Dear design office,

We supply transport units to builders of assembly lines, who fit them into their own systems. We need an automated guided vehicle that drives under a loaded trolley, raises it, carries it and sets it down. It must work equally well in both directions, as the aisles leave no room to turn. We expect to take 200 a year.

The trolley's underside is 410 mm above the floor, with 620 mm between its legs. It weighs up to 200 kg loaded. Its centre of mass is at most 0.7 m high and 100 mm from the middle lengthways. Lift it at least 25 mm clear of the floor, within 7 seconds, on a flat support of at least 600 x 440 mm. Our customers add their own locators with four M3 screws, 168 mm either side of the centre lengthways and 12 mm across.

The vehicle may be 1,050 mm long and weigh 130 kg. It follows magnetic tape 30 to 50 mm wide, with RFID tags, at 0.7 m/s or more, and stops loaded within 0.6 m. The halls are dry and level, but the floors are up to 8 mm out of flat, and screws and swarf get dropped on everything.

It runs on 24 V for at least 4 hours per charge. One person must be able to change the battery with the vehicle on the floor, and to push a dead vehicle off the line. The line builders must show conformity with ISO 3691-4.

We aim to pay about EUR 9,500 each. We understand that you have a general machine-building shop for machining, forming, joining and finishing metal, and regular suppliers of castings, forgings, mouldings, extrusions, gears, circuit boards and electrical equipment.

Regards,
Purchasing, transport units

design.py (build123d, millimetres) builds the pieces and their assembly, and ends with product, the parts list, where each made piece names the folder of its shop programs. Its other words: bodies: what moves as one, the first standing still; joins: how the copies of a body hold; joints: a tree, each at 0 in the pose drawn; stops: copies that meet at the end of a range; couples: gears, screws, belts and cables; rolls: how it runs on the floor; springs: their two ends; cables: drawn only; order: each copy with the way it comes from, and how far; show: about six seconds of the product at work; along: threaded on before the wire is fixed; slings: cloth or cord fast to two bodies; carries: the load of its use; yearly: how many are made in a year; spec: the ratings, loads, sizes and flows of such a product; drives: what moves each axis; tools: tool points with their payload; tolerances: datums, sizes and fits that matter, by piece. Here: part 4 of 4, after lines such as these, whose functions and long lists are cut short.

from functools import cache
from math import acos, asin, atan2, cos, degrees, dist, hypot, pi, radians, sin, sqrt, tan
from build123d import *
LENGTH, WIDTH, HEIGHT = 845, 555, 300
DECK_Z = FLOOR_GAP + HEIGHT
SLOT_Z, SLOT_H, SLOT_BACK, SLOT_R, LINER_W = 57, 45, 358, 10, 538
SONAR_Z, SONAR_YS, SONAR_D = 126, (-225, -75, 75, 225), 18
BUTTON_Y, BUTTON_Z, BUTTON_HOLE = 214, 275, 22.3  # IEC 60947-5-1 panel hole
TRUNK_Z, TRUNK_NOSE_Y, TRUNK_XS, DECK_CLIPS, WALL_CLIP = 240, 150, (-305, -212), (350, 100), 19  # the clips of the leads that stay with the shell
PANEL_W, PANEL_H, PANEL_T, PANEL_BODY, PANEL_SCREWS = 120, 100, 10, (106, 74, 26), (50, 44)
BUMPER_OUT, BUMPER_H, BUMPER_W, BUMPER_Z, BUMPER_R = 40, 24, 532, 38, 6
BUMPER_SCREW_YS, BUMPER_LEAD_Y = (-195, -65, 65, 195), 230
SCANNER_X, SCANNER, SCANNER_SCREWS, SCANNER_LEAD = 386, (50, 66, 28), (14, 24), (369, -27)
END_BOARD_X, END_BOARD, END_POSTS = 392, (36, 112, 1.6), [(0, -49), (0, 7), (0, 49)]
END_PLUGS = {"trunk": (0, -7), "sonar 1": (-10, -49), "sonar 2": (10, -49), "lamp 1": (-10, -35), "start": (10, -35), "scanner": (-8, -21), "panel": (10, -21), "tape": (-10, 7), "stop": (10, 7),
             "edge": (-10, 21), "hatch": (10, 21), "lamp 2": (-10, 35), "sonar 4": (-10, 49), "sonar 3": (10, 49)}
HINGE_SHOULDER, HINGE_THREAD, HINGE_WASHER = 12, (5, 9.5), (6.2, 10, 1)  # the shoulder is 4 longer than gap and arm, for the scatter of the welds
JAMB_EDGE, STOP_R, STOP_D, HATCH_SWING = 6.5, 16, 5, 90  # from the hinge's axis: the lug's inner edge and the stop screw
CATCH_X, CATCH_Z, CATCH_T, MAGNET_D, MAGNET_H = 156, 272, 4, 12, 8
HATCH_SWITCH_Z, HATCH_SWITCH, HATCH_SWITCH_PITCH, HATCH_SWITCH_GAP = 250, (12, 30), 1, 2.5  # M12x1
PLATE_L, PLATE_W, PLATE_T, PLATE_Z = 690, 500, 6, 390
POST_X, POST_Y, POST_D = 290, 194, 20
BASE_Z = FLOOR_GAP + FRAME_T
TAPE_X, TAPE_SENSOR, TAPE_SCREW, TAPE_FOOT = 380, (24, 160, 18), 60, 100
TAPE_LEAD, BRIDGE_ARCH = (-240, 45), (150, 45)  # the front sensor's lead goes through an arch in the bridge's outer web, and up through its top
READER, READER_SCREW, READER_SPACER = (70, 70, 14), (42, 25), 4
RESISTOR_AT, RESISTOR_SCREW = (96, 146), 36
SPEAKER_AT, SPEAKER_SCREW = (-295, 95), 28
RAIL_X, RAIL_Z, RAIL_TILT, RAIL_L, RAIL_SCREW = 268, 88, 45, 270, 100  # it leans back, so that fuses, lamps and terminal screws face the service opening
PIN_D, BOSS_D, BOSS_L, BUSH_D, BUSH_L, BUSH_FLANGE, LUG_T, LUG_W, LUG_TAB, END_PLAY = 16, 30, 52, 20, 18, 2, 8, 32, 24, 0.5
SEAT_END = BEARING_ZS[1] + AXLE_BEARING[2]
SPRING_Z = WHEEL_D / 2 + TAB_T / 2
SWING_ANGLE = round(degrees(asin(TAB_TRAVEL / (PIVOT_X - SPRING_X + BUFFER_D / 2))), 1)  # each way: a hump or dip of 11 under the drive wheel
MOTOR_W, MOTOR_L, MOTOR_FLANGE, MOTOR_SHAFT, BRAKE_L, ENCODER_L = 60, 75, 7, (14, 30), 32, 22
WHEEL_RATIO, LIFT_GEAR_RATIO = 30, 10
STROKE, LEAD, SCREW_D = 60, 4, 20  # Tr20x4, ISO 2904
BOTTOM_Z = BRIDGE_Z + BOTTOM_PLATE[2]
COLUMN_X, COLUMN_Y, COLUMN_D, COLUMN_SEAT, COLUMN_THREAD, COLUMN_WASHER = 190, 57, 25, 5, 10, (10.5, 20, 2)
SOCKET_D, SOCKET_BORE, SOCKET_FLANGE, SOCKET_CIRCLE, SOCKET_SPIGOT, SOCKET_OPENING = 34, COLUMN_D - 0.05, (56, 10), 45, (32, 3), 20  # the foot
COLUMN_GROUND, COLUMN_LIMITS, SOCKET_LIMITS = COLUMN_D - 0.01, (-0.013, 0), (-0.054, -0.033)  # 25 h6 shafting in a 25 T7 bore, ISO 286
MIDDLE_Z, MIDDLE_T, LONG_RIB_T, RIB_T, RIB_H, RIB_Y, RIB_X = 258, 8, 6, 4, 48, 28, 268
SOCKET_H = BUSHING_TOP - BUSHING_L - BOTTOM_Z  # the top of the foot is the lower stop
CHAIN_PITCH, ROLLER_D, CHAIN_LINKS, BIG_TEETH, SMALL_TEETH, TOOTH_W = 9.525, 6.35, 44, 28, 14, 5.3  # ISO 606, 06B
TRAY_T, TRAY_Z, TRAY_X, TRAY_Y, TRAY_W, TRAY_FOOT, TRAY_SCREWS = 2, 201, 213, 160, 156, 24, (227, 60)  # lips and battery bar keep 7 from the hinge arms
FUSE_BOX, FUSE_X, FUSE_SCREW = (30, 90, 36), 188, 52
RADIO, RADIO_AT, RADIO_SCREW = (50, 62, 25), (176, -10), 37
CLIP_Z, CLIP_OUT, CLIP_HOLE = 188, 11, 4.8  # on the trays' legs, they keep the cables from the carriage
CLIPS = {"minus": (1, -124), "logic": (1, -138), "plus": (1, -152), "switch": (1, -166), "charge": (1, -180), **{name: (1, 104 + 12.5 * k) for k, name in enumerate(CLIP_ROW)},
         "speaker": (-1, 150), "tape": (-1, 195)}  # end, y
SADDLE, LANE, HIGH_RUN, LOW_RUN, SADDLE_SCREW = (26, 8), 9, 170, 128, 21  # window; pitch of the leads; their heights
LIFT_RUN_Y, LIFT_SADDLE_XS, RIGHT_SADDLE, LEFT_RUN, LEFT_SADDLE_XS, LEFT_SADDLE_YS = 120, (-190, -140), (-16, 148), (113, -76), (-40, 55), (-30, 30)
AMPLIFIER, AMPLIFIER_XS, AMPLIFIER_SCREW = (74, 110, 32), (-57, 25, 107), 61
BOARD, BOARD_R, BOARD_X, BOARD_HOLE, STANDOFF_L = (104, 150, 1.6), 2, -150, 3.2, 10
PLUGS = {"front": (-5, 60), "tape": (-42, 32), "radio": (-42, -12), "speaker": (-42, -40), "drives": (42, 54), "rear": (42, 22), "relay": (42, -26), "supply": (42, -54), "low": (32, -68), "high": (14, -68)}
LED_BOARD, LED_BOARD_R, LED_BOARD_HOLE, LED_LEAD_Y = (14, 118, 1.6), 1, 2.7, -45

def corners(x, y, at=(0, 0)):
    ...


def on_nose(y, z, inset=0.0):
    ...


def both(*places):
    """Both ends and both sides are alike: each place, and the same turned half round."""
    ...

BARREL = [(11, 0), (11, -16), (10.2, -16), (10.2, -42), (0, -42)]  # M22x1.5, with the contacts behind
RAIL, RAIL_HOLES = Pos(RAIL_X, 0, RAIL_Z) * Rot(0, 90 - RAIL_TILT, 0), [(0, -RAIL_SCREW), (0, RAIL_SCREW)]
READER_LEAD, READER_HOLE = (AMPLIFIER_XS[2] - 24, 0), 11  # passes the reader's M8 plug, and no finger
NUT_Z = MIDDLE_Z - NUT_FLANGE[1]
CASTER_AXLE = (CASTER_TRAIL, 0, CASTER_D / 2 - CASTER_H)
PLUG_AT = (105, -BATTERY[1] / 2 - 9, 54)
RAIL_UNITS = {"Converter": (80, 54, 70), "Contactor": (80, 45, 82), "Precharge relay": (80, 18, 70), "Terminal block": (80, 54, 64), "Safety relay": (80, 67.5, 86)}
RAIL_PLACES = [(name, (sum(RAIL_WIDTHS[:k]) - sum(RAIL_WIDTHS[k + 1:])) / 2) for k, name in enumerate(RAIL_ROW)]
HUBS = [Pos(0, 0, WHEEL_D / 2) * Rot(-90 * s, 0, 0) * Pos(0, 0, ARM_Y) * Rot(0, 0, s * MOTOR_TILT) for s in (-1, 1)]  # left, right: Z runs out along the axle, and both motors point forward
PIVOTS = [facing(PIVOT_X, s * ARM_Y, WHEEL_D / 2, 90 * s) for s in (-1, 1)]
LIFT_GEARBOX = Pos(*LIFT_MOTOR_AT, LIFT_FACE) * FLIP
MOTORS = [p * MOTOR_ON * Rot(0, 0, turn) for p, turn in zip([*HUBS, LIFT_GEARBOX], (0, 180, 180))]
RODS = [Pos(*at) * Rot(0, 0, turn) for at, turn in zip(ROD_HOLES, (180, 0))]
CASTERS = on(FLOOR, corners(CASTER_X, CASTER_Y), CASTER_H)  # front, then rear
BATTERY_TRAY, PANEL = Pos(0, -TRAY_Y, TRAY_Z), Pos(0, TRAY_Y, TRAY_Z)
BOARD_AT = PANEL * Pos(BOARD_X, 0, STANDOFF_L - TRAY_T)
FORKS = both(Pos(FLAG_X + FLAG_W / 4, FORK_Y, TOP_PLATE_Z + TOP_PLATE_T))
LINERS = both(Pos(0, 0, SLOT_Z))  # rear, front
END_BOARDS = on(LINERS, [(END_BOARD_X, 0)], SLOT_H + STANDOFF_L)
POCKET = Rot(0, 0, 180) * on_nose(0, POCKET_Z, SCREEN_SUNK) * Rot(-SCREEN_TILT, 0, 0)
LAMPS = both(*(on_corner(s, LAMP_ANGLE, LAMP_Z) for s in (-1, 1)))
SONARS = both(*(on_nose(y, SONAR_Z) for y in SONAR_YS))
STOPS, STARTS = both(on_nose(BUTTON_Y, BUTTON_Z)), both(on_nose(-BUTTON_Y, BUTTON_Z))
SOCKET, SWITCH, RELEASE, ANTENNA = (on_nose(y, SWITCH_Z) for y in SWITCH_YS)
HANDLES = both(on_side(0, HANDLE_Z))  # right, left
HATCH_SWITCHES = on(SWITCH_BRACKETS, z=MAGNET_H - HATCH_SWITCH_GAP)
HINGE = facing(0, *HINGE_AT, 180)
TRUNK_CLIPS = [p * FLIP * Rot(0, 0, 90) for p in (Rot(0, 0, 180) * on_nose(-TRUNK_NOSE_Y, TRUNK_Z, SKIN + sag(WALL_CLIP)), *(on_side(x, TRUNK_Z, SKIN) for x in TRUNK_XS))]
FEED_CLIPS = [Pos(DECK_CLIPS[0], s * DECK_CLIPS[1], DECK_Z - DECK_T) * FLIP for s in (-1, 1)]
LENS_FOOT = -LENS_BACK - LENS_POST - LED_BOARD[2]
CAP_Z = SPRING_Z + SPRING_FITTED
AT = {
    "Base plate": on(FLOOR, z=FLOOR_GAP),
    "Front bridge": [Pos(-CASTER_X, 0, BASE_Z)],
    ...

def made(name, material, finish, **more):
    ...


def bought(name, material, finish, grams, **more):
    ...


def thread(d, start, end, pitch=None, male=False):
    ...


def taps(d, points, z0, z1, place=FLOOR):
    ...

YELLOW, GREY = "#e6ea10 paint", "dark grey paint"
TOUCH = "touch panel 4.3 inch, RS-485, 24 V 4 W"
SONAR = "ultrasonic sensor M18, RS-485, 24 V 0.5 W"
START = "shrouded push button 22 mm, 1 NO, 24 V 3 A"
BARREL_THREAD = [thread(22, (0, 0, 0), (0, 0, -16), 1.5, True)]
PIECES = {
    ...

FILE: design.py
    "Electrical panel": made("Electrical panel", "aluminium 5052-H32", "aluminium"),
    "Panel nut": {"bought": "CLINCH M4"},
    "Hanging saddle": bought("push-mount wire saddle with stand-off for hole 4.8, window 26 x 8", "PA6", "white plastic", 2.7),

    "Servo drive": bought("servo drive 24 V, 15 A, 30 A peak, CAN, quick-stop input, two-channel safe torque off, encoder output, brake output with its own supply and a forced-release input", "aluminium", "#30343a paint", 320),
    "Drive screw": {"bought": "ISO4762 M4x8"},
    "Standoff": {"bought": "STANDOFF M3x10"},
    "Controller board": made("Controller board", "FR4", "green plastic"),
    "Board screw": {"bought": "ISO7380 M3x6"},
    "Tray screw": {"bought": "ISO7380 M4x6"},
    "Rear wall": made("Rear wall", "steel DC01", YELLOW),
    "Service nut": {"bought": "CLINCH M4"},
    "Service cover": made("Service cover", "steel DC01", YELLOW),
    "Service screw": {"bought": "ISO7380 M4x6", "finish": "stainless steel"},
    "Wall clip": bought("self-adhesive cable clip 19 x 19, cables to 8", "PA6", "white plastic", 1.6),
    "Front wall": made("Front wall", "steel DC01", YELLOW),
    "Skirt": made("Skirt", "steel DC01", YELLOW),
    "Deck": made("Deck", "steel DC01", YELLOW),
    "Deck nut": {"bought": "CLINCH M4"},
    "Shell foot": made("Shell foot", "steel DC01", YELLOW),
    "Foot nut": {"bought": "CLINCH M5"},
    "Foot washer": bought("thick washer DIN 7349 M5, 5.3 x 15 x 2", "steel", "zinc steel", 2.4),
    "Foot screw": {"bought": "ISO4017 M5x12"},  # a spanner reaches it from the side while the vehicle stands on the floor
    "Slot liner": made("Slot liner", "steel DC01", YELLOW),
    "Slot roof": made("Slot roof", "steel DC01", YELLOW),
    "End standoff": {"bought": "STANDOFF M3x10"},
    "End board": made("End board", "FR4", "green plastic"),
    "End screw": {"bought": "ISO7380 M3x6"},
    "Laser scanner": bought("laser obstacle scanner, four field sets chosen by two inputs, near, far and ready outputs that are high while clear, 24 V 3 W", "PC", "#0c0c14 plastic", 170, threads=taps(4, corners(*SCANNER_SCREWS), 0, 9)),
    "Scanner screw": {"bought": "ISO7380 M4x8"},
    "Screen pocket": made("Screen pocket", "steel DC01", YELLOW),
    "Touch panel": bought(TOUCH, "ABS", "black plastic", 220, threads=taps(3, corners(*PANEL_SCREWS), 0, 7)),
    "Touch bezel": bought(TOUCH, "aluminium", "aluminium", 10),
    "Touch glass": bought(TOUCH, "glass", "#10a0f0 plastic", 20),
    "Screen screw": {"bought": "ISO7380 M3x6"},
    "Sonar": bought(SONAR, "PBT-GF30", "black plastic", 20, threads=[thread(SONAR_D, (0, 0, 0), (0, 0, -14), 1, True)]),
    "Sonar face": bought(SONAR, "aluminium", "aluminium", 1),
    "Sonar nut": bought("panel nut M18x1", "PA6", "black plastic", 2, threads=[thread(SONAR_D, (0, 0, 0), (0, 0, 4), 1)]),
    "Legend ring": bought("emergency stop legend ring 60", "PC", "#e6ea10 plastic", 3),
    "Stop button": bought("emergency stop button 22 mm, 2 NC, 24 V 3 A", "PC", "#d81414 plastic", 45, threads=BARREL_THREAD),
    "Start button": bought(START, "PC", "black plastic", 25, threads=BARREL_THREAD),
    "Start cap": bought(START, "PC", "#108a30 plastic", 3),
    "Main switch": bought("selector switch 22 mm, two detented positions, changeover contact, 30 V 10 A", "PA6", "black plastic", 35, threads=BARREL_THREAD),
    "Release switch": bought("key switch 22 mm, spring return, key free at rest only, 1 NO, 30 V 5 A", "zinc", "chrome", 60, threads=BARREL_THREAD),
    "Charging socket": bought("charging socket 22 mm with cap, 2 poles and a pilot contact, 30 V 20 A", "PA6", "black plastic", 40, threads=BARREL_THREAD),
    "Antenna": bought("panel antenna 2.4 and 5 GHz, for a 22 mm hole, with SMA lead", "ABS", "black plastic", 45, threads=BARREL_THREAD),
    "Button nut": bought("panel nut M22x1.5", "PA6", "black plastic", 3, threads=[thread(22, (0, 0, 0), (0, 0, 5), 1.5)]),
    "Lamp lens": made("Lamp lens", "PC", "#1010d8 plastic"),
    "Lamp board": made("Lamp board", "FR4", "white plastic"),
    "Lamp screw": {"bought": "TAPPING 2.2x6.5"},
    "Bumper": bought("safety contact edge 24 x 40, two normally closed channels, 24 V 0.1 A, curved to R700", "rubber EPDM", "black rubber", 300),
    "Bumper carrier": made("Bumper carrier", "mild steel S235", "zinc steel"),
    "Bumper screw": {"bought": "ISO7380 M4x6"},
    "Grommet": bought("split rubber grommet for hole 16, wall 1.5, cable 4", "rubber EPDM", "black rubber", 1.3),
    "Plate grommet": bought("split rubber grommet for hole 11, wall 12, cable 4", "rubber EPDM", "black rubber", 1.7),
    "Bridge grommet": bought("split rubber grommet for hole 16, wall 4, cable 4", "rubber EPDM", "black rubber", 1.8),
    "Rub band": bought("self-adhesive reflective rub tape 18 x 1", "PVC", "#e81010 plastic", 60, flexible=True),
    "Hatch": made("Hatch", "steel DC01", YELLOW),
    "Handle": bought("recessed pull handle 102 x 66", "stainless steel 304", "stainless steel", 110),
    "Handle screw": {"bought": "ISO7380 M4x10", "finish": "stainless steel"},
    "Handle nut": {"bought": "ISO10511 M4"},
    "Hatch rib": made("Hatch rib", "mild steel S235", YELLOW),
    "Hatch runner": made("Hatch runner", "mild steel S235", YELLOW),
    "Hinge arm": made("Hinge arm", "mild steel S235", YELLOW),
    "Hinge stop": {"bought": "ISO4026 M5x16"},
    "Hinge lug": made("Hinge lug", "mild steel S235", YELLOW),
    "Hinge washer": bought("nylon washer 6.2 x 10 x 1", "PA6", "white plastic", 0.06),
    "Hinge pin": bought("shoulder screw ISO 7379, 6 x 12, M5", "steel", "blackened steel", 6.5,
                        threads=[thread(HINGE_THREAD[0], (0, 0, -HINGE_SHOULDER), (0, 0, -HINGE_SHOULDER - HINGE_THREAD[1]), male=True)]),
    "Catch bracket": made("Catch bracket", "mild steel S235", YELLOW),
    "Magnet": bought("pot magnet 12 x 8, M3, 12 N", "steel", "zinc steel", 6, threads=taps(3, [(0, 0)], 0, MAGNET_H)),
    "Magnet screw": {"bought": "ISO7380 M3x8"},
    "Switch bracket": made("Switch bracket", "mild steel S235", YELLOW),
    "Hatch switch": bought("inductive safety sensor M12, 4 mm, 24 V 0.5 W", "brass", "steel", 20, threads=[thread(HATCH_SWITCH[0], (0, 0, 0), (0, 0, -HATCH_SWITCH[1]), HATCH_SWITCH_PITCH, True)]),
    "Switch nut": {"bought": "ISO4035 M12x1"},
}


# ---------------------------------------------------------------- bodies, joints and joins
def every(*names):
    return [f"{name}-{k + 1}" for name in names for k in range(len(AT[name]))]


def share(k, of, *names):
    """The k-th of so many equal shares of the copies of each piece."""
    return [c for name in names for c in every(name)[k * len(AT[name]) // of:(k + 1) * len(AT[name]) // of]]


def place_of(copy):
    name, _, number = copy.rpartition("-")
    return AT[name][int(number) - 1]


def point(place, x=0, y=0, z=0):
    return [round(v, 3) for v in (place * Pos(x, y, z)).position]


def way(place, x=0, y=0, z=1):
    return [round(v, 5) + 0.0 for v in (place * Pos(x, y, z)).position - place.position]


def joined(kind, name, *hosts):
    """Joins each copy of a piece to its host, the hosts taking equal shares."""
    hosts = every(*hosts)
    return [[c, hosts[k * len(hosts) // len(AT[name])], kind] for k, c in enumerate(every(name))]


SIDES = ("left", "right")
CASTER_NAMES = ("front left", "front right", "rear left", "rear right")
STATOR = ("Motor", "Motor brake", "Motor encoder", "Motor screw")
CASTER_TOP = ("Caster plate", "Caster bolt", "Caster nut")
bodies = {"frame": ["Base plate-1"]}
joints, couples, stops, springs = [], [], [], []
for k, side in enumerate(SIDES):
    hub, rod, n = HUBS[k], RODS[k], k + 1
    bodies[f"{side} arm"] = (share(k, 2, "Swing arm", "Caster shelf", "Pivot boss", "Spring tab", "Pivot bush", "Bearing housing", "Circlip", "Axle bearing outer", "Housing spacer", "Wheel gearbox", "Housing screw")
                             + share(k, 3, *STATOR) + share(2 + k, 4, *CASTER_TOP))
    bodies[f"{side} wheel"] = share(k, 2, "Axle", "Axle bearing inner", "Axle spacer", "Quill key", "Wheel key", "Wheel core", "Tyre", "End washer", "Wheel screw", "Wheel gearbox output")
    bodies[f"{side} rotor"] = share(k, 3, "Motor rotor", "Motor key") + [f"Wheel gearbox input-{n}"]
    joints += [
        {"name": f"{side} suspension", "type": "hinge", "on": "frame", "moves": f"{side} arm", "at": point(PIVOTS[k], z=BOSS_L / 2), "axis": [0, 1, 0], "range": [-SWING_ANGLE, SWING_ANGLE]},
        {"name": f"{side} wheel", "type": "hinge", "on": f"{side} arm", "moves": f"{side} wheel", "at": point(hub, z=SEAT_END / 2), "axis": [0, -1, 0]},
        {"name": f"{side} rotor", "type": "hinge", "on": f"{side} arm", "moves": f"{side} rotor", "at": point(MOTORS[k]), "axis": way(MOTORS[k])}]
    couples.append({"follows": f"{side} rotor", "drive": f"{side} wheel", "ratio": WHEEL_RATIO, "between": [f"Wheel gearbox input-{n}", f"Wheel gearbox output-{n}"], "unit": True})
    stops += [{"joint": f"{side} suspension", "at": s * SWING_ANGLE, "between": [f"Spring tab-{n}", buffer]} for s, buffer in zip((-1, 1), share(k, 2, "Buffer"))]
    springs.append({"copy": f"Spring-{n}", "from": [f"{side} arm", point(rod, z=SPRING_Z)], "to": ["frame", point(rod, z=CAP_Z)]})

bodies["carriage"] = every("Middle plate", "Long rib", "Cross rib", "Lift nut", "Nut screw", "Guide bush", "Bushing screw", "Post", "Post screw", "Load plate", "Plate screw", "Bellows frame", "Short flag", "Long flag", "Flag screw")
bodies["lift screw"] = every("Lead screw", "Thrust bearing inner", "Top bearing inner", "Sprocket spacer", "Big sprocket", "Sprocket washer", "Sprocket nut") + ["Sprocket key-1"]
bodies["lift pinion"] = every("Lift gearbox output", "Small sprocket", "Sprocket screw") + ["Sprocket key-2"]
bodies["lift rotor"] = share(2, 3, "Motor rotor", "Motor key") + ["Lift gearbox input-1"]
joints += [
    {"name": "lift", "type": "slide", "on": "frame", "moves": "carriage", "at": [0, 0, MIDDLE_Z], "axis": [0, 0, 1], "range": [0, STROKE]},  # from stop to stop; the fork sensors halt it 2 short of each
    {"name": "lift screw", "type": "hinge", "on": "frame", "moves": "lift screw", "at": [0, 0, BOTTOM_Z], "axis": [0, 0, -1]},
    {"name": "lift pinion", "type": "hinge", "on": "frame", "moves": "lift pinion", "at": point(LIFT_GEARBOX), "axis": [0, 0, -1]},
    {"name": "lift rotor", "type": "hinge", "on": "frame", "moves": "lift rotor", "at": point(MOTORS[2]), "axis": way(MOTORS[2])}]
couples += [
    {"follows": "lift screw", "drive": "lift", "ratio": 360 / LEAD, "between": ["Lead screw-1", "Lift nut-1"]},
    {"follows": "lift pinion", "drive": "lift screw", "between": ["Small sprocket-1", "Big sprocket-1"], "belt": "Chain-1"},  # exactly 2 to 1, by the teeth
    {"follows": "lift rotor", "drive": "lift pinion", "ratio": LIFT_GEAR_RATIO, "between": ["Lift gearbox input-1", "Lift gearbox output-1"], "unit": True}]
stops += [{"joint": "lift", "at": 0, "between": ["Guide bush-2", "Column foot-2"]}, {"joint": "lift", "at": STROKE, "between": ["Guide bush-2", "Stop collar-2"]}]

for k, (name, carrier) in enumerate(zip(CASTER_NAMES, ("frame", "frame", "left arm", "right arm"))):
    bodies[f"{name} fork"], bodies[f"{name} caster"] = [f"Caster fork-{k + 1}"], [f"Caster wheel-{k + 1}"]
    joints += [{"name": f"{name} swivel", "type": "hinge", "on": carrier, "moves": f"{name} fork", "at": point(CASTERS[k], z=-14), "axis": [0, 0, 1]},
               {"name": f"{name} caster", "type": "hinge", "on": f"{name} fork", "moves": f"{name} caster", "at": point(CASTERS[k], *CASTER_AXLE), "axis": [0, -1, 0]}]

HATCH_AXES = both(HINGE)
for k, side in enumerate(reversed(SIDES)):
    bodies[f"{side} hatch"] = share(k, 2, "Hatch", "Handle", "Handle screw", "Handle nut", "Hatch rib", "Hatch runner", "Hinge arm", "Hinge stop")
    joints.append({"name": f"{side} hatch", "type": "hinge", "on": "frame", "moves": f"{side} hatch", "at": point(HATCH_AXES[k]), "axis": way(HATCH_AXES[k]), "range": [0, HATCH_SWING],
                   "holds_by": [f"Magnet-{2 * k + 1}", f"Hatch-{k + 1}"]})
    stops += [{"joint": f"{side} hatch", "at": 0, "between": [f"Hatch-{k + 1}", f"Magnet-{2 * k + 1}"]}, {"joint": f"{side} hatch", "at": HATCH_SWING, "between": [f"Hinge stop-{2 * k + 1}", f"Hinge lug-{2 * k + 1}"]}]

WALLS = ("Rear wall", "Front wall")
ON_RAIL = sorted(every(*RAIL_UNITS, "Rail stop"), key=lambda unit: place_of(unit).position.Y)
joins = [
    # screws without a nylon-insert nut, and the set screws, go in with medium thread locker, which is not listed as glue
    # MIG on the frame, the arms and the carriage, TIG on the shell; the long seams of ribs and stringers are stitched so that they don't bow
    *(j for name in ("Front bridge", "Rear bridge", "Stringer", "Cross member", "Pivot lug") for j in joined("weld", name, "Base plate")),
    *joined("weld", "Stringer", "Cross member"), *joined("weld", "Pivot lug", "Cross member"),
    *([s, b, "weld"] for s in every("Stringer") for b in every("Front bridge", "Rear bridge")),
    *joined("weld", "Pivot boss", "Swing arm"), *joined("weld", "Spring tab", "Swing arm"), *joined("weld", "Caster shelf", "Swing arm"),
    *joined("weld", "Long rib", "Middle plate"), *joined("weld", "Cross rib", "Middle plate"),
    ["Front wall-1", "Rear wall-1", "weld"], *(["Deck-1", w, "weld"] for w in every(*WALLS)), ["Screen pocket-1", "Front wall-1", "weld"],
    *(j for name in ("Skirt", "Slot roof", "Hinge lug") for j in joined("weld", name, *WALLS)), *joined("weld", "Slot liner", "Slot roof"), *joined("weld", "Slot liner", "Skirt"),
    *([foot, host, "weld"] for k, wall in enumerate(WALLS) for foot, host in zip(share(k, 2, "Shell foot"), 2 * every(wall) + 2 * share(k, 2, "Skirt"))),
    *joined("weld", "Hinge lug", "Deck"), *joined("weld", "Catch bracket", "Hinge lug"), *joined("weld", "Hinge arm", "Hatch"), *joined("weld", "Hatch rib", "Hatch"),
    *joined("weld", "Hatch runner", "Hatch"), *([bracket, share(k, 2, "Hinge lug")[1], "weld"] for k, bracket in enumerate(every("Switch bracket"))),
    *(j for name, host in (("Stringer nut", "Stringer"), ("Deck nut", "Deck"), ("Foot nut", "Shell foot"), ("End standoff", "Slot roof"), ("Tray nut", "Battery tray"), ("Fuse nut", "Battery tray"), ("Guide nut", "Battery guide"),
                           ("Panel nut", "Electrical panel"), ("Standoff", "Electrical panel"), ("Pivot bush", "Pivot boss"), ("Axle bearing inner", "Axle"), ("Thrust bearing inner", "Lead screw"),
                           ("Top bearing inner", "Lead screw"), ("Rail nut", "Switch panel"), ("Service nut", "Rear wall"), ("Column", "Column foot"), ("Buffer", "Spring rod")) for j in joined("press", name, host)),
    # the keyed motor shaft slips into the gearbox's own clamping hub, which is then screwed tight
    *([hub, rotor, "press"] for hub, rotor in zip(every("Wheel gearbox input", "Lift gearbox input"), every("Motor rotor"))),
    *([grommet, host, "press"] for grommet, host in zip(every("Grommet", "Plate grommet", "Bridge grommet"), every("Skirt", "Slot roof", "Bottom plate", "Front bridge"))),
    *joined("glue", "Touch bezel", "Touch panel"), *joined("glue", "Touch glass", "Touch panel"),  # bonded by the panel's maker
    *joined("snap", "Pivot clip", "Pivot pin"), *joined("snap", "Circlip", "Bearing housing"),
    *joined("overmould", "Tyre", "Wheel core"),  # TPU of 93 Shore A, moulded into the grooves and the knurl of the rim
    *joined("glue", "Lamp lens", *WALLS), *joined("glue", "Bumper", "Bumper carrier"), *(["Rub band-1", w, "glue"] for w in every(*WALLS)), ["Bellows-1", "Bellows frame-1", "glue"],
    *([unit, "Rail-1", "clamp"] for unit in ON_RAIL),  # each has a sprung foot and snaps on from above; the order slides them on from the end
    *([clip, "Battery tray-1" if place_of(clip).position.Y < 0 else "Electrical panel-1", "snap"] for clip in every("Cable clip")), *joined("snap", "Hanging saddle", "Electrical panel"),
    *([clip, host, "glue"] for clip, host in zip(every("Wall clip"), ["Front wall-1", *2 * ["Rear wall-1"], *2 * ["Deck-1"]])),
]


# ---------------------------------------------------------------- order of assembly
UP, DOWN = [0, 0, 1], [0, 0, -1]


def put(what, side, travel):
    return [{"put": list(what), "from": list(side), "travel": travel}]


def fit(what, travel=30, along=(0, 0, 1)):
    """Each copy comes along one of its own axes; those that come the same way share a step."""
    steps = {}
    for copy in what:
        steps.setdefault(tuple(way(place_of(copy), *along)), []).append(copy)
    return [step for side, same in steps.items() for step in put(same, side, travel)]


def indoors(copy, travel=20, along=(0, 0, 1)):
    """The way out of the shell: off its seat, toward the middle, and down through the open bottom."""
    first = Vector(way(place_of(copy), *along)) * travel
    at = place_of(copy).position + first
    return [list(first), [max(-POST_X, min(POST_X, at.X)) - at.X, max(-POST_Y, min(POST_Y, at.Y)) - at.Y, 0], [0, 0, -DECK_Z]]


def fit_indoors(what, travel=20):
    return [{"put": [copy], "path": indoors(copy, travel)} for copy in what]


def group(name, first, steps, side, travel):
    """Builds a group aside, then brings it in."""
    return [{"group": name, "steps": [{"put": first}, *steps]}, *put([f"@{name}"], side, travel)]


def motor_steps(k):
    motor = share(k, 3, "Motor", "Motor rotor", "Motor brake", "Motor encoder")
    return group(f"motor {k + 1}", motor, fit(share(k, 3, "Motor key"), 10, (1, 0, 0)), way(MOTORS[k], z=-1), 40) + fit(share(k, 3, "Motor screw"))


def drive_steps(k):
    def mine(*names):
        return share(k, 2, *names)

    side, out, inward = SIDES[k], way(HUBS[k]), way(HUBS[k], z=-1)
    bearings = list(zip(mine("Axle bearing inner"), mine("Axle bearing outer")))
    spacers, bushes, buffers, nuts = mine("Axle spacer"), mine("Pivot bush"), mine("Buffer"), mine("Spring nut")
    axle = group(f"{side} axle", mine("Axle"), put(bearings[0], out, 70) + put(spacers[:1], out, 60), inward, 70)
    hub = group(f"{side} hub", mine("Bearing housing"), put(bearings[1], inward, 40) + put(mine("Housing spacer"), inward, 30) + axle + put(mine("Circlip"), inward, 75), out, 80)
    gearmotor = group(f"{side} gearmotor", mine("Wheel gearbox", "Wheel gearbox input", "Wheel gearbox output"), motor_steps(k), inward, 70)
    wheel = group(f"{side} tyre", mine("Wheel core"), put(mine("Tyre"), out, 45), out, 60)
    unit = [*put(mine("Pivot boss"), out, 20), *put(mine("Spring tab"), out, 20), *put(mine("Caster shelf"), DOWN, 20), *fit(bushes, 25, (0, 0, -1)), *hub, *fit(mine("Quill key"), 10, (1, 0, 0)), *gearmotor, *fit(mine("Housing screw")),
            *put(spacers[1:], out, 35), *fit(mine("Wheel key"), 10, (1, 0, 0)), *wheel, *fit(mine("End washer")), *fit(mine("Wheel screw"))]
    return [*fit(mine("Spring rod")), *fit(mine("Rod screw")), *put(buffers[:1], UP, 160), *group(f"{side} drive", mine("Swing arm"), unit, UP, 190),
            *fit(mine("Pivot pin"), 90), *put(mine("Pivot clip"), UP, 30), *put(buffers[1:], UP, 90), *fit(mine("Spring"), 110), *fit(mine("Spring cap"), 70), *fit(nuts[:1]), *fit(nuts[1:])]


def caster_steps(k):
    return put(share(k, 4, "Caster plate", "Caster fork", "Caster wheel"), DOWN, 90) + fit(share(k, 4, "Caster bolt")) + fit(share(k, 4, "Caster nut"))


def lift_steps():
    thrust = [step for pair in zip(every("Thrust bearing inner"), every("Thrust bearing outer")) for step in put(pair, DOWN, 75)]
    gearmotor = [*motor_steps(2), *put(["Motor plate-1"], DOWN, 60), *fit(every("Gearbox screw")), *fit(["Sprocket key-2"], 10, (1, 0, 0)), *put(["Small sprocket-1"], DOWN, 30), *fit(["Sprocket screw-1"], 12)]
    carriage = [*put(every("Cross rib"), DOWN, 20), *put(every("Long rib"), DOWN, 50), *fit(every("Post")), *fit(every("Post screw")),
                *put(every("Short flag", "Long flag"), UP, 20), *fit(every("Flag screw"))]
    columns = [step for k in range(4) for step in group(f"column {k + 1}", share(k, 4, "Column foot"), fit(share(k, 4, "Column"), 55), UP, 15)]
    return [*columns, *fit(every("Flange screw", "Standing saddle")), *fit(every("Saddle screw")),
            *fit(["Thrust housing-1", "Plate grommet-1"]), *group("screw", ["Lead screw-1"], thrust, UP, 80), *fit(["Thrust cap-1"], 230), *fit(every("Thrust screw")),
            *put(["Sprocket spacer-1"], DOWN, 55), *fit(["Sprocket key-1"], 10, (1, 0, 0)), *put(["Big sprocket-1"], DOWN, 50), *fit(["Sprocket washer-1"]), *fit(["Sprocket nut-1"]),
            *group("lift gearmotor", every("Lift gearbox", "Lift gearbox input", "Lift gearbox output"), gearmotor, UP, 60), {"put": ["Chain-1"], "in_place": "threaded"},
            *fit(every("Slot washer")), *fit(every("Slot screw")),
            {"put": ["Lift nut-1"], "from": UP, "travel": 110, "lead": LEAD, "at": [0, 0, NUT_Z]},
            *group("carriage", ["Middle plate-1"], carriage, UP, 150), *fit(every("Nut screw")), *fit(every("Guide bush"), 200), *fit(every("Bushing screw")),
            *fit(every("Stop collar")), *fit(every("Collar screw"), 12), *fit(every("Top bearing inner", "Top bearing outer")), *fit(["Top plate-1"], 60), *fit(every("Column washer")), *fit(every("Column screw")),
            *fit(every("Fork sensor")), *fit(every("Fork screw"))]


def tray_steps(name, first, steps):
    """A tray comes in from its side, over the rocker, and is set down."""
    side = place_of(first).position.Y / TRAY_Y
    return [{"group": name, "steps": [{"put": [first]}, *steps]}, {"put": [f"@{name}"], "path": [[0, 5 * side, 0], [0, 0, 35], [0, 200 * side, 0]]}]


def hatch_steps(k):
    def mine(*names):
        return share(k, 2, *names)

    out, inward, hinge = way(HANDLES[k]), way(HANDLES[k], z=-1), HATCH_AXES[k]
    door = [{"put": mine("Hatch")}, *put(mine("Hinge arm"), inward, 20), *put(mine("Hatch rib"), inward, 20), *put(mine("Hatch runner"), inward, 20),
            *fit(mine("Handle")), *fit(mine("Handle screw")), *fit(mine("Handle nut"))]
    return [{"group": f"hatch {k + 1}", "steps": door}, {"put": [f"@hatch {k + 1}"], "turn": {"at": point(hinge), "axis": way(hinge), "angle": 80}, "path": [[0, 0, 22], [0, 40 * out[1], 0]]},
            *put(mine("Hinge washer"), DOWN, 25), *fit_indoors(mine("Hinge pin"), 24), *fit_indoors(mine("Hinge stop"), 19)]


def shell_steps():
    inward = (0, 0, -1)
    steps = fit(every("Service nut"), 10) + put(["Front wall-1"], [-1, 0, 0], 30) + put(every("Skirt"), DOWN, 40)
    for foot, clinch in zip(every("Shell foot"), every("Foot nut")):
        steps += group(foot.lower(), [foot], fit([clinch], 10), way(place_of(foot), *inward), 20)
    for k, liner in enumerate(LINERS):
        steps += group(f"liner {k + 1}", share(k, 2, "Slot roof"), put(share(k, 2, "End standoff"), DOWN, 15) + put(share(k, 2, "Slot liner"), DOWN, 15), way(liner, -1, 0, 0), 70)
    steps += fit(["Screen pocket-1"], 40, inward) + fit(every("Hinge lug"), 20, (1, 0, 0)) + fit(every("Catch bracket", "Switch bracket"), 20, inward)
    steps += group("deck", ["Deck-1"], fit(every("Deck nut"), 10), UP, 60)
    steps += [{"put": ["Rub band-1"], "in_place": "wound"}] + fit_indoors(every("Wall clip"), 10)
    for k, liner in enumerate(LINERS):
        steps += group(f"bumper {k + 1}", share(k, 2, "Bumper carrier"), put(share(k, 2, "Bumper"), way(liner, 1, 0, 0), 60), way(liner, 1, 0, 0), 60)
    steps += fit(every("Bumper screw") + every("Grommet"), 12) + fit(every("Laser scanner"), 70, (1, 0, 0)) + fit(every("Scanner screw"), 12) + fit_indoors(every("End board"), 8) + fit_indoors(every("End screw"), 18)
    steps += put(every("Touch panel", "Touch bezel", "Touch glass"), way(POCKET), 60) + fit_indoors(every("Screen screw"), 12)
    for k, sonar in enumerate(SONARS):
        steps += put(share(k, len(SONARS), "Sonar", "Sonar face"), way(sonar), 30)
    for k, start in enumerate(STARTS):
        steps += put(share(k, 2, "Start button", "Start cap"), way(start), 50)
    steps += fit_indoors(every("Sonar nut"), 30) + fit(every("Legend ring")) + fit(every("Stop button", "Main switch", "Release switch", "Charging socket", "Antenna"), 50) + fit_indoors(every("Button nut"), 45)
    for k in range(len(LAMPS)):
        lens = share(k, 4, "Lamp lens")
        steps += [{"group": f"lamp {k + 1}", "steps": [{"put": lens}, *fit(share(k, 4, "Lamp board"), 10, inward), *fit(share(k, 4, "Lamp screw"), 10)]},
                  {"put": [f"@lamp {k + 1}"], "path": indoors(lens[0], 10, inward)}]
    steps += fit(every("Magnet"), 15) + fit_indoors(every("Magnet screw"), 12) + fit(every("Hatch switch"), 40) + fit_indoors(every("Switch nut"), 30)
    return steps + hatch_steps(0) + hatch_steps(1)


order = [{"put": ["Base plate-1"]}, *put(["Cross member-1"], UP, 20), *put(every("Pivot lug"), UP, 30), *fit(every("Front bridge", "Rear bridge"))]
for k in range(2):
    order += group(f"stringer {k + 1}", share(k, 2, "Stringer"), fit(share(k, 2, "Stringer nut"), 10), UP, 90)
for k in range(2):
    order += caster_steps(k)
    order += group(f"tape sensor {k + 1}", share(k, 2, "Tape sensor"), fit(share(k, 2, "Tape bracket")) + fit(share(k, 2, "Tape screw")), UP, 30)
order += fit(every("Bracket screw", "Reader spacer", "Bridge grommet")) + fit(every("Tag reader")) + fit(every("Reader screw")) + fit(every("Braking resistor", "Speaker")) + fit(every("Unit screw"))
order += group("switch panel", ["Switch panel-1"], fit(every("Rail nut"), 10) + fit(["Rail-1"]) + fit(every("Rail screw")), UP, 30) + fit(every("Switch panel screw"))
order += [step for unit in ON_RAIL for step in put([unit], [0, 1, 0], RAIL_L)]
order += drive_steps(0) + drive_steps(1) + caster_steps(2) + caster_steps(3) + group("lift", ["Bottom plate-1"], lift_steps(), UP, 160) + fit(every("Lift bolt"))
order += put(["Chain cover-1"], DOWN, 15) + fit(every("Cover screw"), 15)
guides = [step for k in range(2) for step in group(f"guide {k + 1}", share(k, 2, "Battery guide"), fit(share(k, 2, "Guide nut"), 10), UP, 20)]
left_clips, right_clips = ([clip for clip in every("Cable clip") if s * place_of(clip).position.Y > 0] for s in (-1, 1))
order += tray_steps("battery tray", "Battery tray-1", fit(every("Tray nut", "Fuse nut") + left_clips, 10) + guides + fit(["Fuse box-1"]) + fit(every("Guide screw", "Fuse screw")))
order += tray_steps("panel", "Electrical panel-1", fit(every("Panel nut", "Hanging saddle") + right_clips, 10) + put(every("Standoff"), DOWN, 15) + fit(every("Servo drive", "Radio", "Controller board")) + fit(every("Drive screw", "Board screw")))
order += fit(every("Tray screw")) + put(["Battery-1"], [0, -1, 0], 200) + fit(["Battery bar-1"]) + fit(every("Bar screw"))
order += group("shell", ["Rear wall-1"], shell_steps(), UP, 370) + fit(every("Foot washer"), 10) + fit(every("Foot screw"), 15)
order += put(["Service cover-1"], [1, 0, 0], 30) + fit(every("Service screw"), 15)
order += fit(["Bellows-1"], 70) + fit(["Bellows clamp-1"], 70) + fit(every("Clamp screw")) + fit(["Bellows frame-1"])
order += fit(["Load plate-1"]) + fit(every("Plate screw"))

# ---------------------------------------------------------------- cables
# Battery rail, 25.6 V, 60 A fuse in the pack: battery - plug - fuse box, 16 mm2. Pulling the plug, behind the left hatch, makes all dead; these fuses are reached once the battery is out.
# Charging, 10 A: socket (20 A) - diode - 15 A fuse, 2.5 mm2. The diode keeps the socket's pins dead.
# Drive rail, 25.6 V, 54 A for seconds: 50 A fuse - contactor (80 A) - terminal block, 10 mm2; from there each servo drive has a 20 A fuse, behind the service cover, and a lead of 2.5 mm2.
#   The precharge relay bridges the contactor with 22 ohm for a second before it closes.
#   Each drive feeds its motor (10 A, 27 A peak, 1.5 mm2), switches its brake (0.3 A) and reads its encoder: 1 lift, 2 right wheel, 3 left wheel.
#   Drive 3 switches the braking resistor for the shared rail.
# Logic rail, 24 V, 4.2 A: 7.5 A fuse - main switch - back to the fuse box - converter - safety relay and controller, 0.75 mm2. The controller makes its own 5 V and 3.3 V.
#   Load: controller with all that hangs on it 32 W, three brakes 22, contactor and precharge relay 6, safety relay with its inputs and outputs 7; 67 W of the converter's 100.
#   CAN: the drives, then the tag reader; the front tape sensor; the rear one by its end board. RS-485: radio, touch panel and ultrasonic sensors. The antenna is outside, on the rear nose.
#   Inputs: start buttons, scanner fields, the two fork sensors, the safety relay's state. Outputs: front and rear lamps, speaker, and two field lines to each scanner.
# Field sets, chosen for each end: 0 (both lines low, so also with a broken wire) laden, 0.7 m past the bumper and as wide as the trolley; 1 empty, 0.7 m and as wide as the vehicle, so that it passes
#   between a trolley's legs; 2 docking and turning, 0.1 m; 3 muted. The safety relay reads the same four lines and, by the green lead, the encoders of both wheels. It allows set 2 up to 0.2 m/s,
#   and set 3 only at an end that trails or stands; any other choice is a stop. So the vehicle docks either way, and backs off from what has stopped it.
# Stop circuit: all of it is wired to the safety relay, by end boards, trunks and the controller's copper, and no stop depends on the processor.
#   Inputs: two channels through both stop buttons and contact edges; each scanner's near field and ready line; both hatch switches; the charging socket's pilot contact,
#   which the plug opens; the contactor's mirror contact. A broken wire reads as a stop.
#   Outputs: quick stop, both safe-torque-off channels and the brakes' supply, in one yellow lead to drives 3 and 2 and in another to the lift's; the coils of contactor and precharge relay.
#   Every stop is SS1, IEC 61800-5-2: on their quick-stop input the drives ramp down at 0.8 m/s2, which asks 9.4 N m of a wheel laden and 46 N of a tyre empty. The relay watches the ramp,
#   and takes torque and brakes' supply away at standstill. The vehicle stands within 0.46 m. The brakes close on a turning motor only if the ramp or the supply fails.
#   A scanner stops the wheels only, and they go on by themselves. All other stops take in the lift, then drop the contactor, and need a start button; that is refused unless the mirror contact has closed.
# Brake release: the main switch's off contact feeds the key switch, from the pack or from a charger on the socket, so the drives are dead whenever it works. Its red two-core lead goes to the
#   forced-release inputs of drives 3 and 2. The wheel brakes are open only while the key is held against its spring.
# Each lead ends in a keyed plug or a screw terminal, and runs are tied every 100 between the clips. Plugs and ties are not drawn
# The shell is plugged in once it is down: the front trunk stays with it and meets the controller behind the right hatch; rear trunk, rear tape sensor and the rear nose's fittings have their plugs behind the service cover.
def cable(d, colour, route, first_on="frame"):
    """A cable along straight runs, with bends of 3.2 diameters."""
    route = [Vector(*p) for p in route]
    ways = [(b - a).normalized() for a, b in zip(route, route[1:])]
    through = [(route[0], ways[0])]
    for corner, before, after in zip(route[1:], ways, ways[1:]):
        back = 3.2 * d * tan(radians(before.get_angle(after)) / 2)
        through += [(corner - before * back, before), (corner + after * back, after)]
    through.append((route[-1], ways[-1]))
    kept = through[:1] + [b for a, b in zip(through, through[1:-1]) if (b[0] - a[0]).length > 3 and (b[0] - route[-1]).length > 3] + through[-1:]
    return {"d": d, "finish": f"{colour} rubber", "through": [[first_on if k == 0 else "frame", [round(v, 1) for v in p], [round(v, 3) for v in w]] for k, (p, w) in enumerate(kept)]}


def arch(a, b, z):
    """Up from one point, across at that height, and down to the other."""
    return [a, (*a[:2], z), (*b[:2], z), b]


def plug(name):
    return point(BOARD_AT, *PLUGS[name], BOARD[2])


def drive_port(k, x, side):
    return (AMPLIFIER_XS[k] + x, TRAY_Y + side * (AMPLIFIER[1] / 2 - 3), TRAY_Z + AMPLIFIER[2] + 5)


def riser(k, x, z):
    """From under the panel, round its inner edge, to a drive's motor side."""
    port = drive_port(k, x, -1)
    return [(port[0], 66, z), (port[0], 66, port[2]), port]


def terminal(name, side, y, out, reach):
    """The last straight of a wire, into the top (1) or bottom (-1) of a unit, so far out from the switch panel."""
    return [point(RAIL, -side * (RAIL_UNITS[name][0] / 2 + before), dict(RAIL_PLACES)[name] + y, out) for before in (reach, 0)]


def bridge(side, a, b, out, reach):
    """From one unit to another; a and b are their names and the places along them."""
    return [*terminal(a[0], side, a[1], out, reach)[::-1], *terminal(b[0], side, b[1], out, reach)]


BAY_Z = 158  # leads to the rear nose cross the bay at this height, 50 under the lowered carriage
# each lead from a tray: the height at which it leaves the leg; its unit, the place along that, how far out, and the straight before the terminal
BAY = {"plus": (155, "Contactor", -12, 29, 22), "minus": (164, "Terminal block", -20, 30, 29), "logic": (174, "Converter", -15, 29, 14), "supply": (166, "Converter", 15, 21, 17),
       "feed 1": (145, "Terminal block", 20, 18, 20), "feed 2": (154, "Terminal block", 6, 12, 26), "feed 3": (161, "Terminal block", -8, 20, 24), "relay": (132, "Safety relay", -12, 49, 27),
       "wheel stop": (165, "Safety relay", 2, 48, 19), "speed": (160, "Safety relay", 14, 45, 13), "lift stop": (154, "Safety relay", 26, 25, 15)}


def past_clip(name, high, low):
    """Down a tray's leg, through that clip."""
    end, y = CLIPS[name]
    return [(end * (TRAY_X + CLIP_OUT), y, z) for z in (high, low)]


def to_unit(name, high):
    """From that height down through a clip, and across to the top of a unit."""
    low, unit, *place = BAY[name]
    return [*past_clip(name, high, low), *terminal(unit, 1, *place)]


def to_bay(name, start, high):
    """Up from a tray, over its end, and on to a unit."""
    return [start, (*start[:2], high), *to_unit(name, high)]


def to_nose(place, z, reach=62, x=0):
    """From that height to the back of a fitting on the rear nose."""
    turn = point(place, x, 0, -reach)
    return [(*turn[:2], z), turn, point(place, x, 0, BARREL[-1][1])]


def power_cables():
    pack, outlet = point(BATTERY_TRAY, PLUG_AT[0] + 24, *PLUG_AT[1:]), TRAY_Z + 26

    def fuse(name):
        return (FUSE_X + FUSE_BOX[0] / 2, CLIPS[name][1], outlet)

    for colour, up in (("red", 4.5), ("blue", -4.5)):
        yield cable(8, colour, [(*pack[:2], pack[2] + up), (FUSE_X, pack[1], outlet + up), (FUSE_X, -TRAY_Y - FUSE_BOX[1] / 2, outlet + up)])
    for name, d, place in (("charge", 6, SOCKET), ("switch", 5, SWITCH)):
        yield cable(d, "black", [fuse(name), *past_clip(name, outlet, BAY_Z), *to_nose(place, BAY_Z, x=-4)])
    for name, d, colour in (("plus", 6.5, "red"), ("minus", 6.5, "blue"), ("logic", 4, "black")):
        yield cable(d, colour, [fuse(name), *to_unit(name, outlet)])
    yield cable(6.5, "red", bridge(-1, ("Contactor", -12), ("Terminal block", 0), 16, 24))
    for side in (1, -1):
        yield cable(3, "red", bridge(side, ("Contactor", 8), ("Precharge relay", 0), 31, 13))
    for k in range(3):
        port = drive_port(k, 24, 1)
        yield cable(7, "black", to_bay(f"feed {k + 1}", (port[0], port[1] - 3, port[2] + 5), 286 - 10 * k))
    resistor = (*RESISTOR_AT, BASE_Z + 26)
    up = riser(2, 28, 142)
    yield cable(5, "black", [resistor, (*resistor[:2], 142), (up[0][0], resistor[1], 142), *up])


def stop_cables():
    def along(k, x, lane):
        """Out of a drive's outer side."""
        port = drive_port(k, x, 1)
        return [port, (port[0], lane, port[2])]

    for d, unit, y, out in ((3, "Converter", 20, 37), (4, "Contactor", 0, 43), (3, "Precharge relay", -20, 26)):
        yield cable(d, "grey", bridge(-1, ("Safety relay", y), (unit, 0), out, 13))
    z, knee = drive_port(0, 0, 1)[2], 155
    key_lead = [*past_clip("release", z, BAY_Z), *to_nose(RELEASE, BAY_Z, 53, 4)]
    for d, colour, x, lane, onward in ((5, "yellow", 22, 229, to_unit("wheel stop", z)), (4, "green", 13, 235, to_unit("speed", z)), (3, "red", 5, 240, key_lead)):
        yield cable(d, colour, [*along(1, x, lane), *along(2, -x, lane)[::-1]])
        yield cable(d, colour, [*along(2, x, lane), (knee, lane, z), *onward])
    yield cable(4, "yellow", [*along(0, 22, 245), (knee - 20, 245, z), *to_unit("lift stop", z)])
    yield cable(3, "grey", [*to_nose(SOCKET, 174, 55, 5)[::-1], (285, -24, 174), *terminal("Safety relay", 1, -26, 43, 10)])
    z = point(FEED_CLIPS[0], z=CLIP_OUT)[2]
    yield cable(3, "red", [*to_nose(SWITCH, z, 53, 4)[::-1], *((DECK_CLIPS[0], s * (DECK_CLIPS[1] + 15), z) for s in (-1, 1)), *to_nose(RELEASE, z, 53, -4)])


def motor_cables():
    """Power, brake and encoder. Between gland and first saddle, the wheels' leads have a bight that takes the rocker's 17 mm each way."""
    glands = ((7, "orange", 42, 11 - MOTOR_L, -85), (4, "black", 39, -MOTOR_L - 15, -105), (5, "green", 38, -MOTOR_L - BRAKE_L - 9, -128))
    for lane, (d, colour, out, back, drop) in zip((-LANE, 0, LANE), glands):
        left, right, lift = (point(motor, 0, out, back) for motor in MOTORS)
        for k, (gland, y, body) in enumerate(((lift, LIFT_RUN_Y + lane, "frame"), (right, RIGHT_SADDLE[1] + lane, "right arm"))):
            up = riser(k, lane, HIGH_RUN)
            yield cable(d, colour, [gland, (gland[0], y, HIGH_RUN), (up[0][0], y, HIGH_RUN), *up], body)
        y, up = LEFT_RUN[1] - lane, riser(2, LEFT_RUN[0] - AMPLIFIER_XS[2] + lane, LOW_RUN)
        yield cable(d, colour, [*arch(left, (drop, y, LOW_RUN), LOW_RUN + 48), (up[0][0], y, LOW_RUN), *up], "left arm")


def end_plug(k, name):
    return point(END_BOARDS[k], *END_PLUGS[name], END_BOARD[2])

def signal_cables():
    def can(k, x):
        port = drive_port(k, x, 1)
        return (port[0], port[1] - 10, port[2] + 5)

    def over(name, z, low):
        """From a plug over the panel's end and down."""
        at = plug(name)
        return [at, (*at[:2], z), *past_clip(name, z, low)]

    def clipped(k, y):
        return point(TRUNK_CLIPS[k], 0, y, CLIP_OUT)

    for a, b in ((plug("drives"), can(0, -10)), (can(0, 10), can(1, -10)), (can(1, 10), can(2, -10))):
        yield cable(4, "#6a3d9a", arch(a, b, 260))
    reader, up = (READER[0] / 2, 0, BASE_Z + READER_SPACER + 8), riser(2, -24, 132)
    yield cable(4, "#6a3d9a", [reader, (*READER_LEAD, reader[2]), (*READER_LEAD, up[0][2]), *up])
    tape = (TAPE_SENSOR[0] / 2 - TAPE_X, TAPE_LEAD[1], BUMPER_Z)
    yield cable(4, "#6a3d9a", [*over("tape", 232, 119), (*TAPE_LEAD, 119), (*TAPE_LEAD, 70), (tape[0] + 35, *tape[1:]), tape])
    yield cable(5, "grey", to_bay("supply", plug("supply"), 258))
    yield cable(7, "grey", to_bay("relay", plug("relay"), 296))
    port = end_plug(0, "trunk")
    yield cable(8, "grey", [*over("rear", 306, 131), (284, port[1], 160), (*port[:2], 160), port])
    port, at = end_plug(1, "trunk"), plug("front")
    yield cable(8, "grey", [port, (*port[:2], 186), (port[0], 85, 186), clipped(0, -22), clipped(0, 16), clipped(1, -20), clipped(2, 16), (*at[:2], TRUNK_Z), at])
    yield cable(3, "grey", [*over("speaker", 232, 128), (SPEAKER_AT[0] + 52, SPEAKER_AT[1], 128), (SPEAKER_AT[0] + 32, SPEAKER_AT[1], 128)])
    yield cable(4, "grey", arch(plug("radio"), point(PANEL, RADIO_AT[0] - 12, RADIO_AT[1], RADIO[2]), 250))
    jack = point(PANEL, RADIO_AT[0] + 14, RADIO_AT[1] + 24, RADIO[2])
    yield cable(3, "black", [jack, (*jack[:2], 238), *past_clip("antenna", 238, 170), *to_nose(ANTENNA, 170)])
    for fork, name, run in zip(FORKS, ("low", "high"), ([(110, 20), (plug("low")[0], 20)], [(plug("high")[0], -42)])):
        at = plug(name)
        back, bend = point(fork, 0, 3, 6), point(fork, 0, 18, 6)
        yield cable(3, "grey", [back, bend, *((x, y, back[2]) for x, y in run), (*at[:2], back[2]), at])


def end_cables(k):
    end = LINERS[k]

    def lead(start, z, name, d=4):
        at = end_plug(k, name)
        return cable(d, "black", [*start, (*start[-1][:2], z), (*at[:2], z), at])

    def behind(place, depth, y=0, straight=14):
        return [point(place, 0, y, -depth), point(place, 0, y, -depth - straight)]

    for n, (sonar, z) in enumerate(zip(SONARS[4 * k:], (158, 153, 153, 158))):
        yield lead(behind(sonar, 24), z, f"sonar {n + 1}")
    for n, lamp in enumerate(LAMPS[2 * k:2 * k + 2]):
        yield lead(behind(lamp, -LENS_FOOT, LED_LEAD_Y), 164, f"lamp {n + 1}", 3)
    gap, turned = SLOT_BACK - 6, Rot(0, 0, 180 * k)
    for name, button, depth, side in (("stop", STOPS[k], 41, 1), ("start", STARTS[k], 42, -1)):
        yield lead([*behind(button, depth, straight=24), point(turned, 380, side * 135, BUTTON_Z)], 176, name)
    yield lead([*behind(HATCH_SWITCHES[k], HATCH_SWITCH[1]), point(turned, 325, WIDTH / 2 - 22, HATCH_SWITCH_Z)], 170, "hatch", 3)
    edge = turned * on_nose(BUMPER_LEAD_Y, BUMPER_Z)
    rise = point(edge, z=-34)
    yield lead([point(edge, z=BUMPER_OUT - 3), rise, (*rise[:2], 80), point(turned, gap, 52, 80)], 138, "edge")
    lead_out, at = point(end, *SCANNER_LEAD, SCANNER[2]), end_plug(k, "scanner")
    yield cable(4, "black", [lead_out, (*lead_out[:2], 125), point(turned, 360, -24, 165), point(turned, 392, -21, 165), (*at[:2], 125), at])
    if k:
        yield lead(behind(POCKET * Pos(-30, 0), PANEL_BODY[2]), 172, "panel")
    else:
        yield lead([(TAPE_X - TAPE_SENSOR[0] / 2, 40, BUMPER_Z), (gap, 40, BUMPER_Z)], 145, "tape")


CABLES = [*power_cables(), *stop_cables(), *motor_cables(), *signal_cables(), *end_cables(0), *end_cables(1)]

PAYLOAD = 200
MOTOR_TORQUE, MOTOR_PEAK, MOTOR_RPM = 0.64, 1.7, 3000
LIFT_RATIO = LIFT_GEAR_RATIO * BIG_TEETH / SMALL_TEETH
WHEEL_GAIN = WHEEL_RATIO * 0.9  # with the gearbox's efficiency
LIFT_GAIN = LIFT_RATIO * 0.88 * 0.33 * 2000 * pi / LEAD  # newtons for each N m, with the efficiencies of gearbox and chain, and of the screw
LIFT_FORCE = round(MOTOR_TORQUE * LIFT_GAIN, -2)  # the lift's drive is limited to the motor's rated current, which carriage and stops bear in a stall

product = {
    "name": "Bidirectional lifting AGV, 200 kg",
    "yearly": 200,
    "pieces": PIECES,
    "bodies": bodies,
    "joins": joins,
    "joints": joints,
    "stops": stops,
    "couples": couples,
    "springs": springs,
    "slings": [["Bellows-1", "frame", "carriage"]],
    "drives": [
        *({"joint": f"{side} wheel", "by": [f"Motor-{k + 1}", f"Motor rotor-{k + 1}"], "rated": round(MOTOR_TORQUE * WHEEL_GAIN), "peak": round(MOTOR_PEAK * WHEEL_GAIN),
           "speed": MOTOR_RPM * 6 / WHEEL_RATIO, "brake": True} for k, side in enumerate(SIDES)),
        {"joint": "lift", "by": ["Motor-3", "Motor rotor-3"], "rated": LIFT_FORCE, "peak": LIFT_FORCE, "speed": MOTOR_RPM / 60 / LIFT_RATIO * LEAD, "brake": True}],
    "tools": [{"on": "Load plate-1", "at": [0, 0, PLATE_Z], "payload_kg": PAYLOAD}],
    "rolls": {"along": [-1, 0, 0], "wheels": [*([f"{side} wheel", f"Tyre-{k + 1}"] for k, side in enumerate(SIDES)), *([f"{name} caster", f"Caster wheel-{k + 1}"] for k, name in enumerate(CASTER_NAMES))]},
    "carries": [{"on": ["Load plate-1"], "newtons": round(PAYLOAD * 9.81)}],
    "tolerances": {name: {"features": [{"at": [d / 2, 0, SOCKET_H / 2], "size": [round(COLUMN_D + limit - d, 3) for limit in limits]}]}
                   for name, d, limits in (("Column", COLUMN_GROUND, COLUMN_LIMITS), ("Column foot", SOCKET_BORE, SOCKET_LIMITS))},
    "cables": CABLES,
    "order": order,
    "show": [{"move": {"roll": 500}, "seconds": 1.5}, {"move": {"lift": STROKE}, "seconds": 1.5}, {"move": {"roll": 0}, "seconds": 1.5}, {"move": {"lift": 0}, "seconds": 1.5}],
    "spec": {"size": [LENGTH + 2 * BUMPER_OUT, WIDTH, PLATE_Z], "grams": 114000, "volts": 24},
}
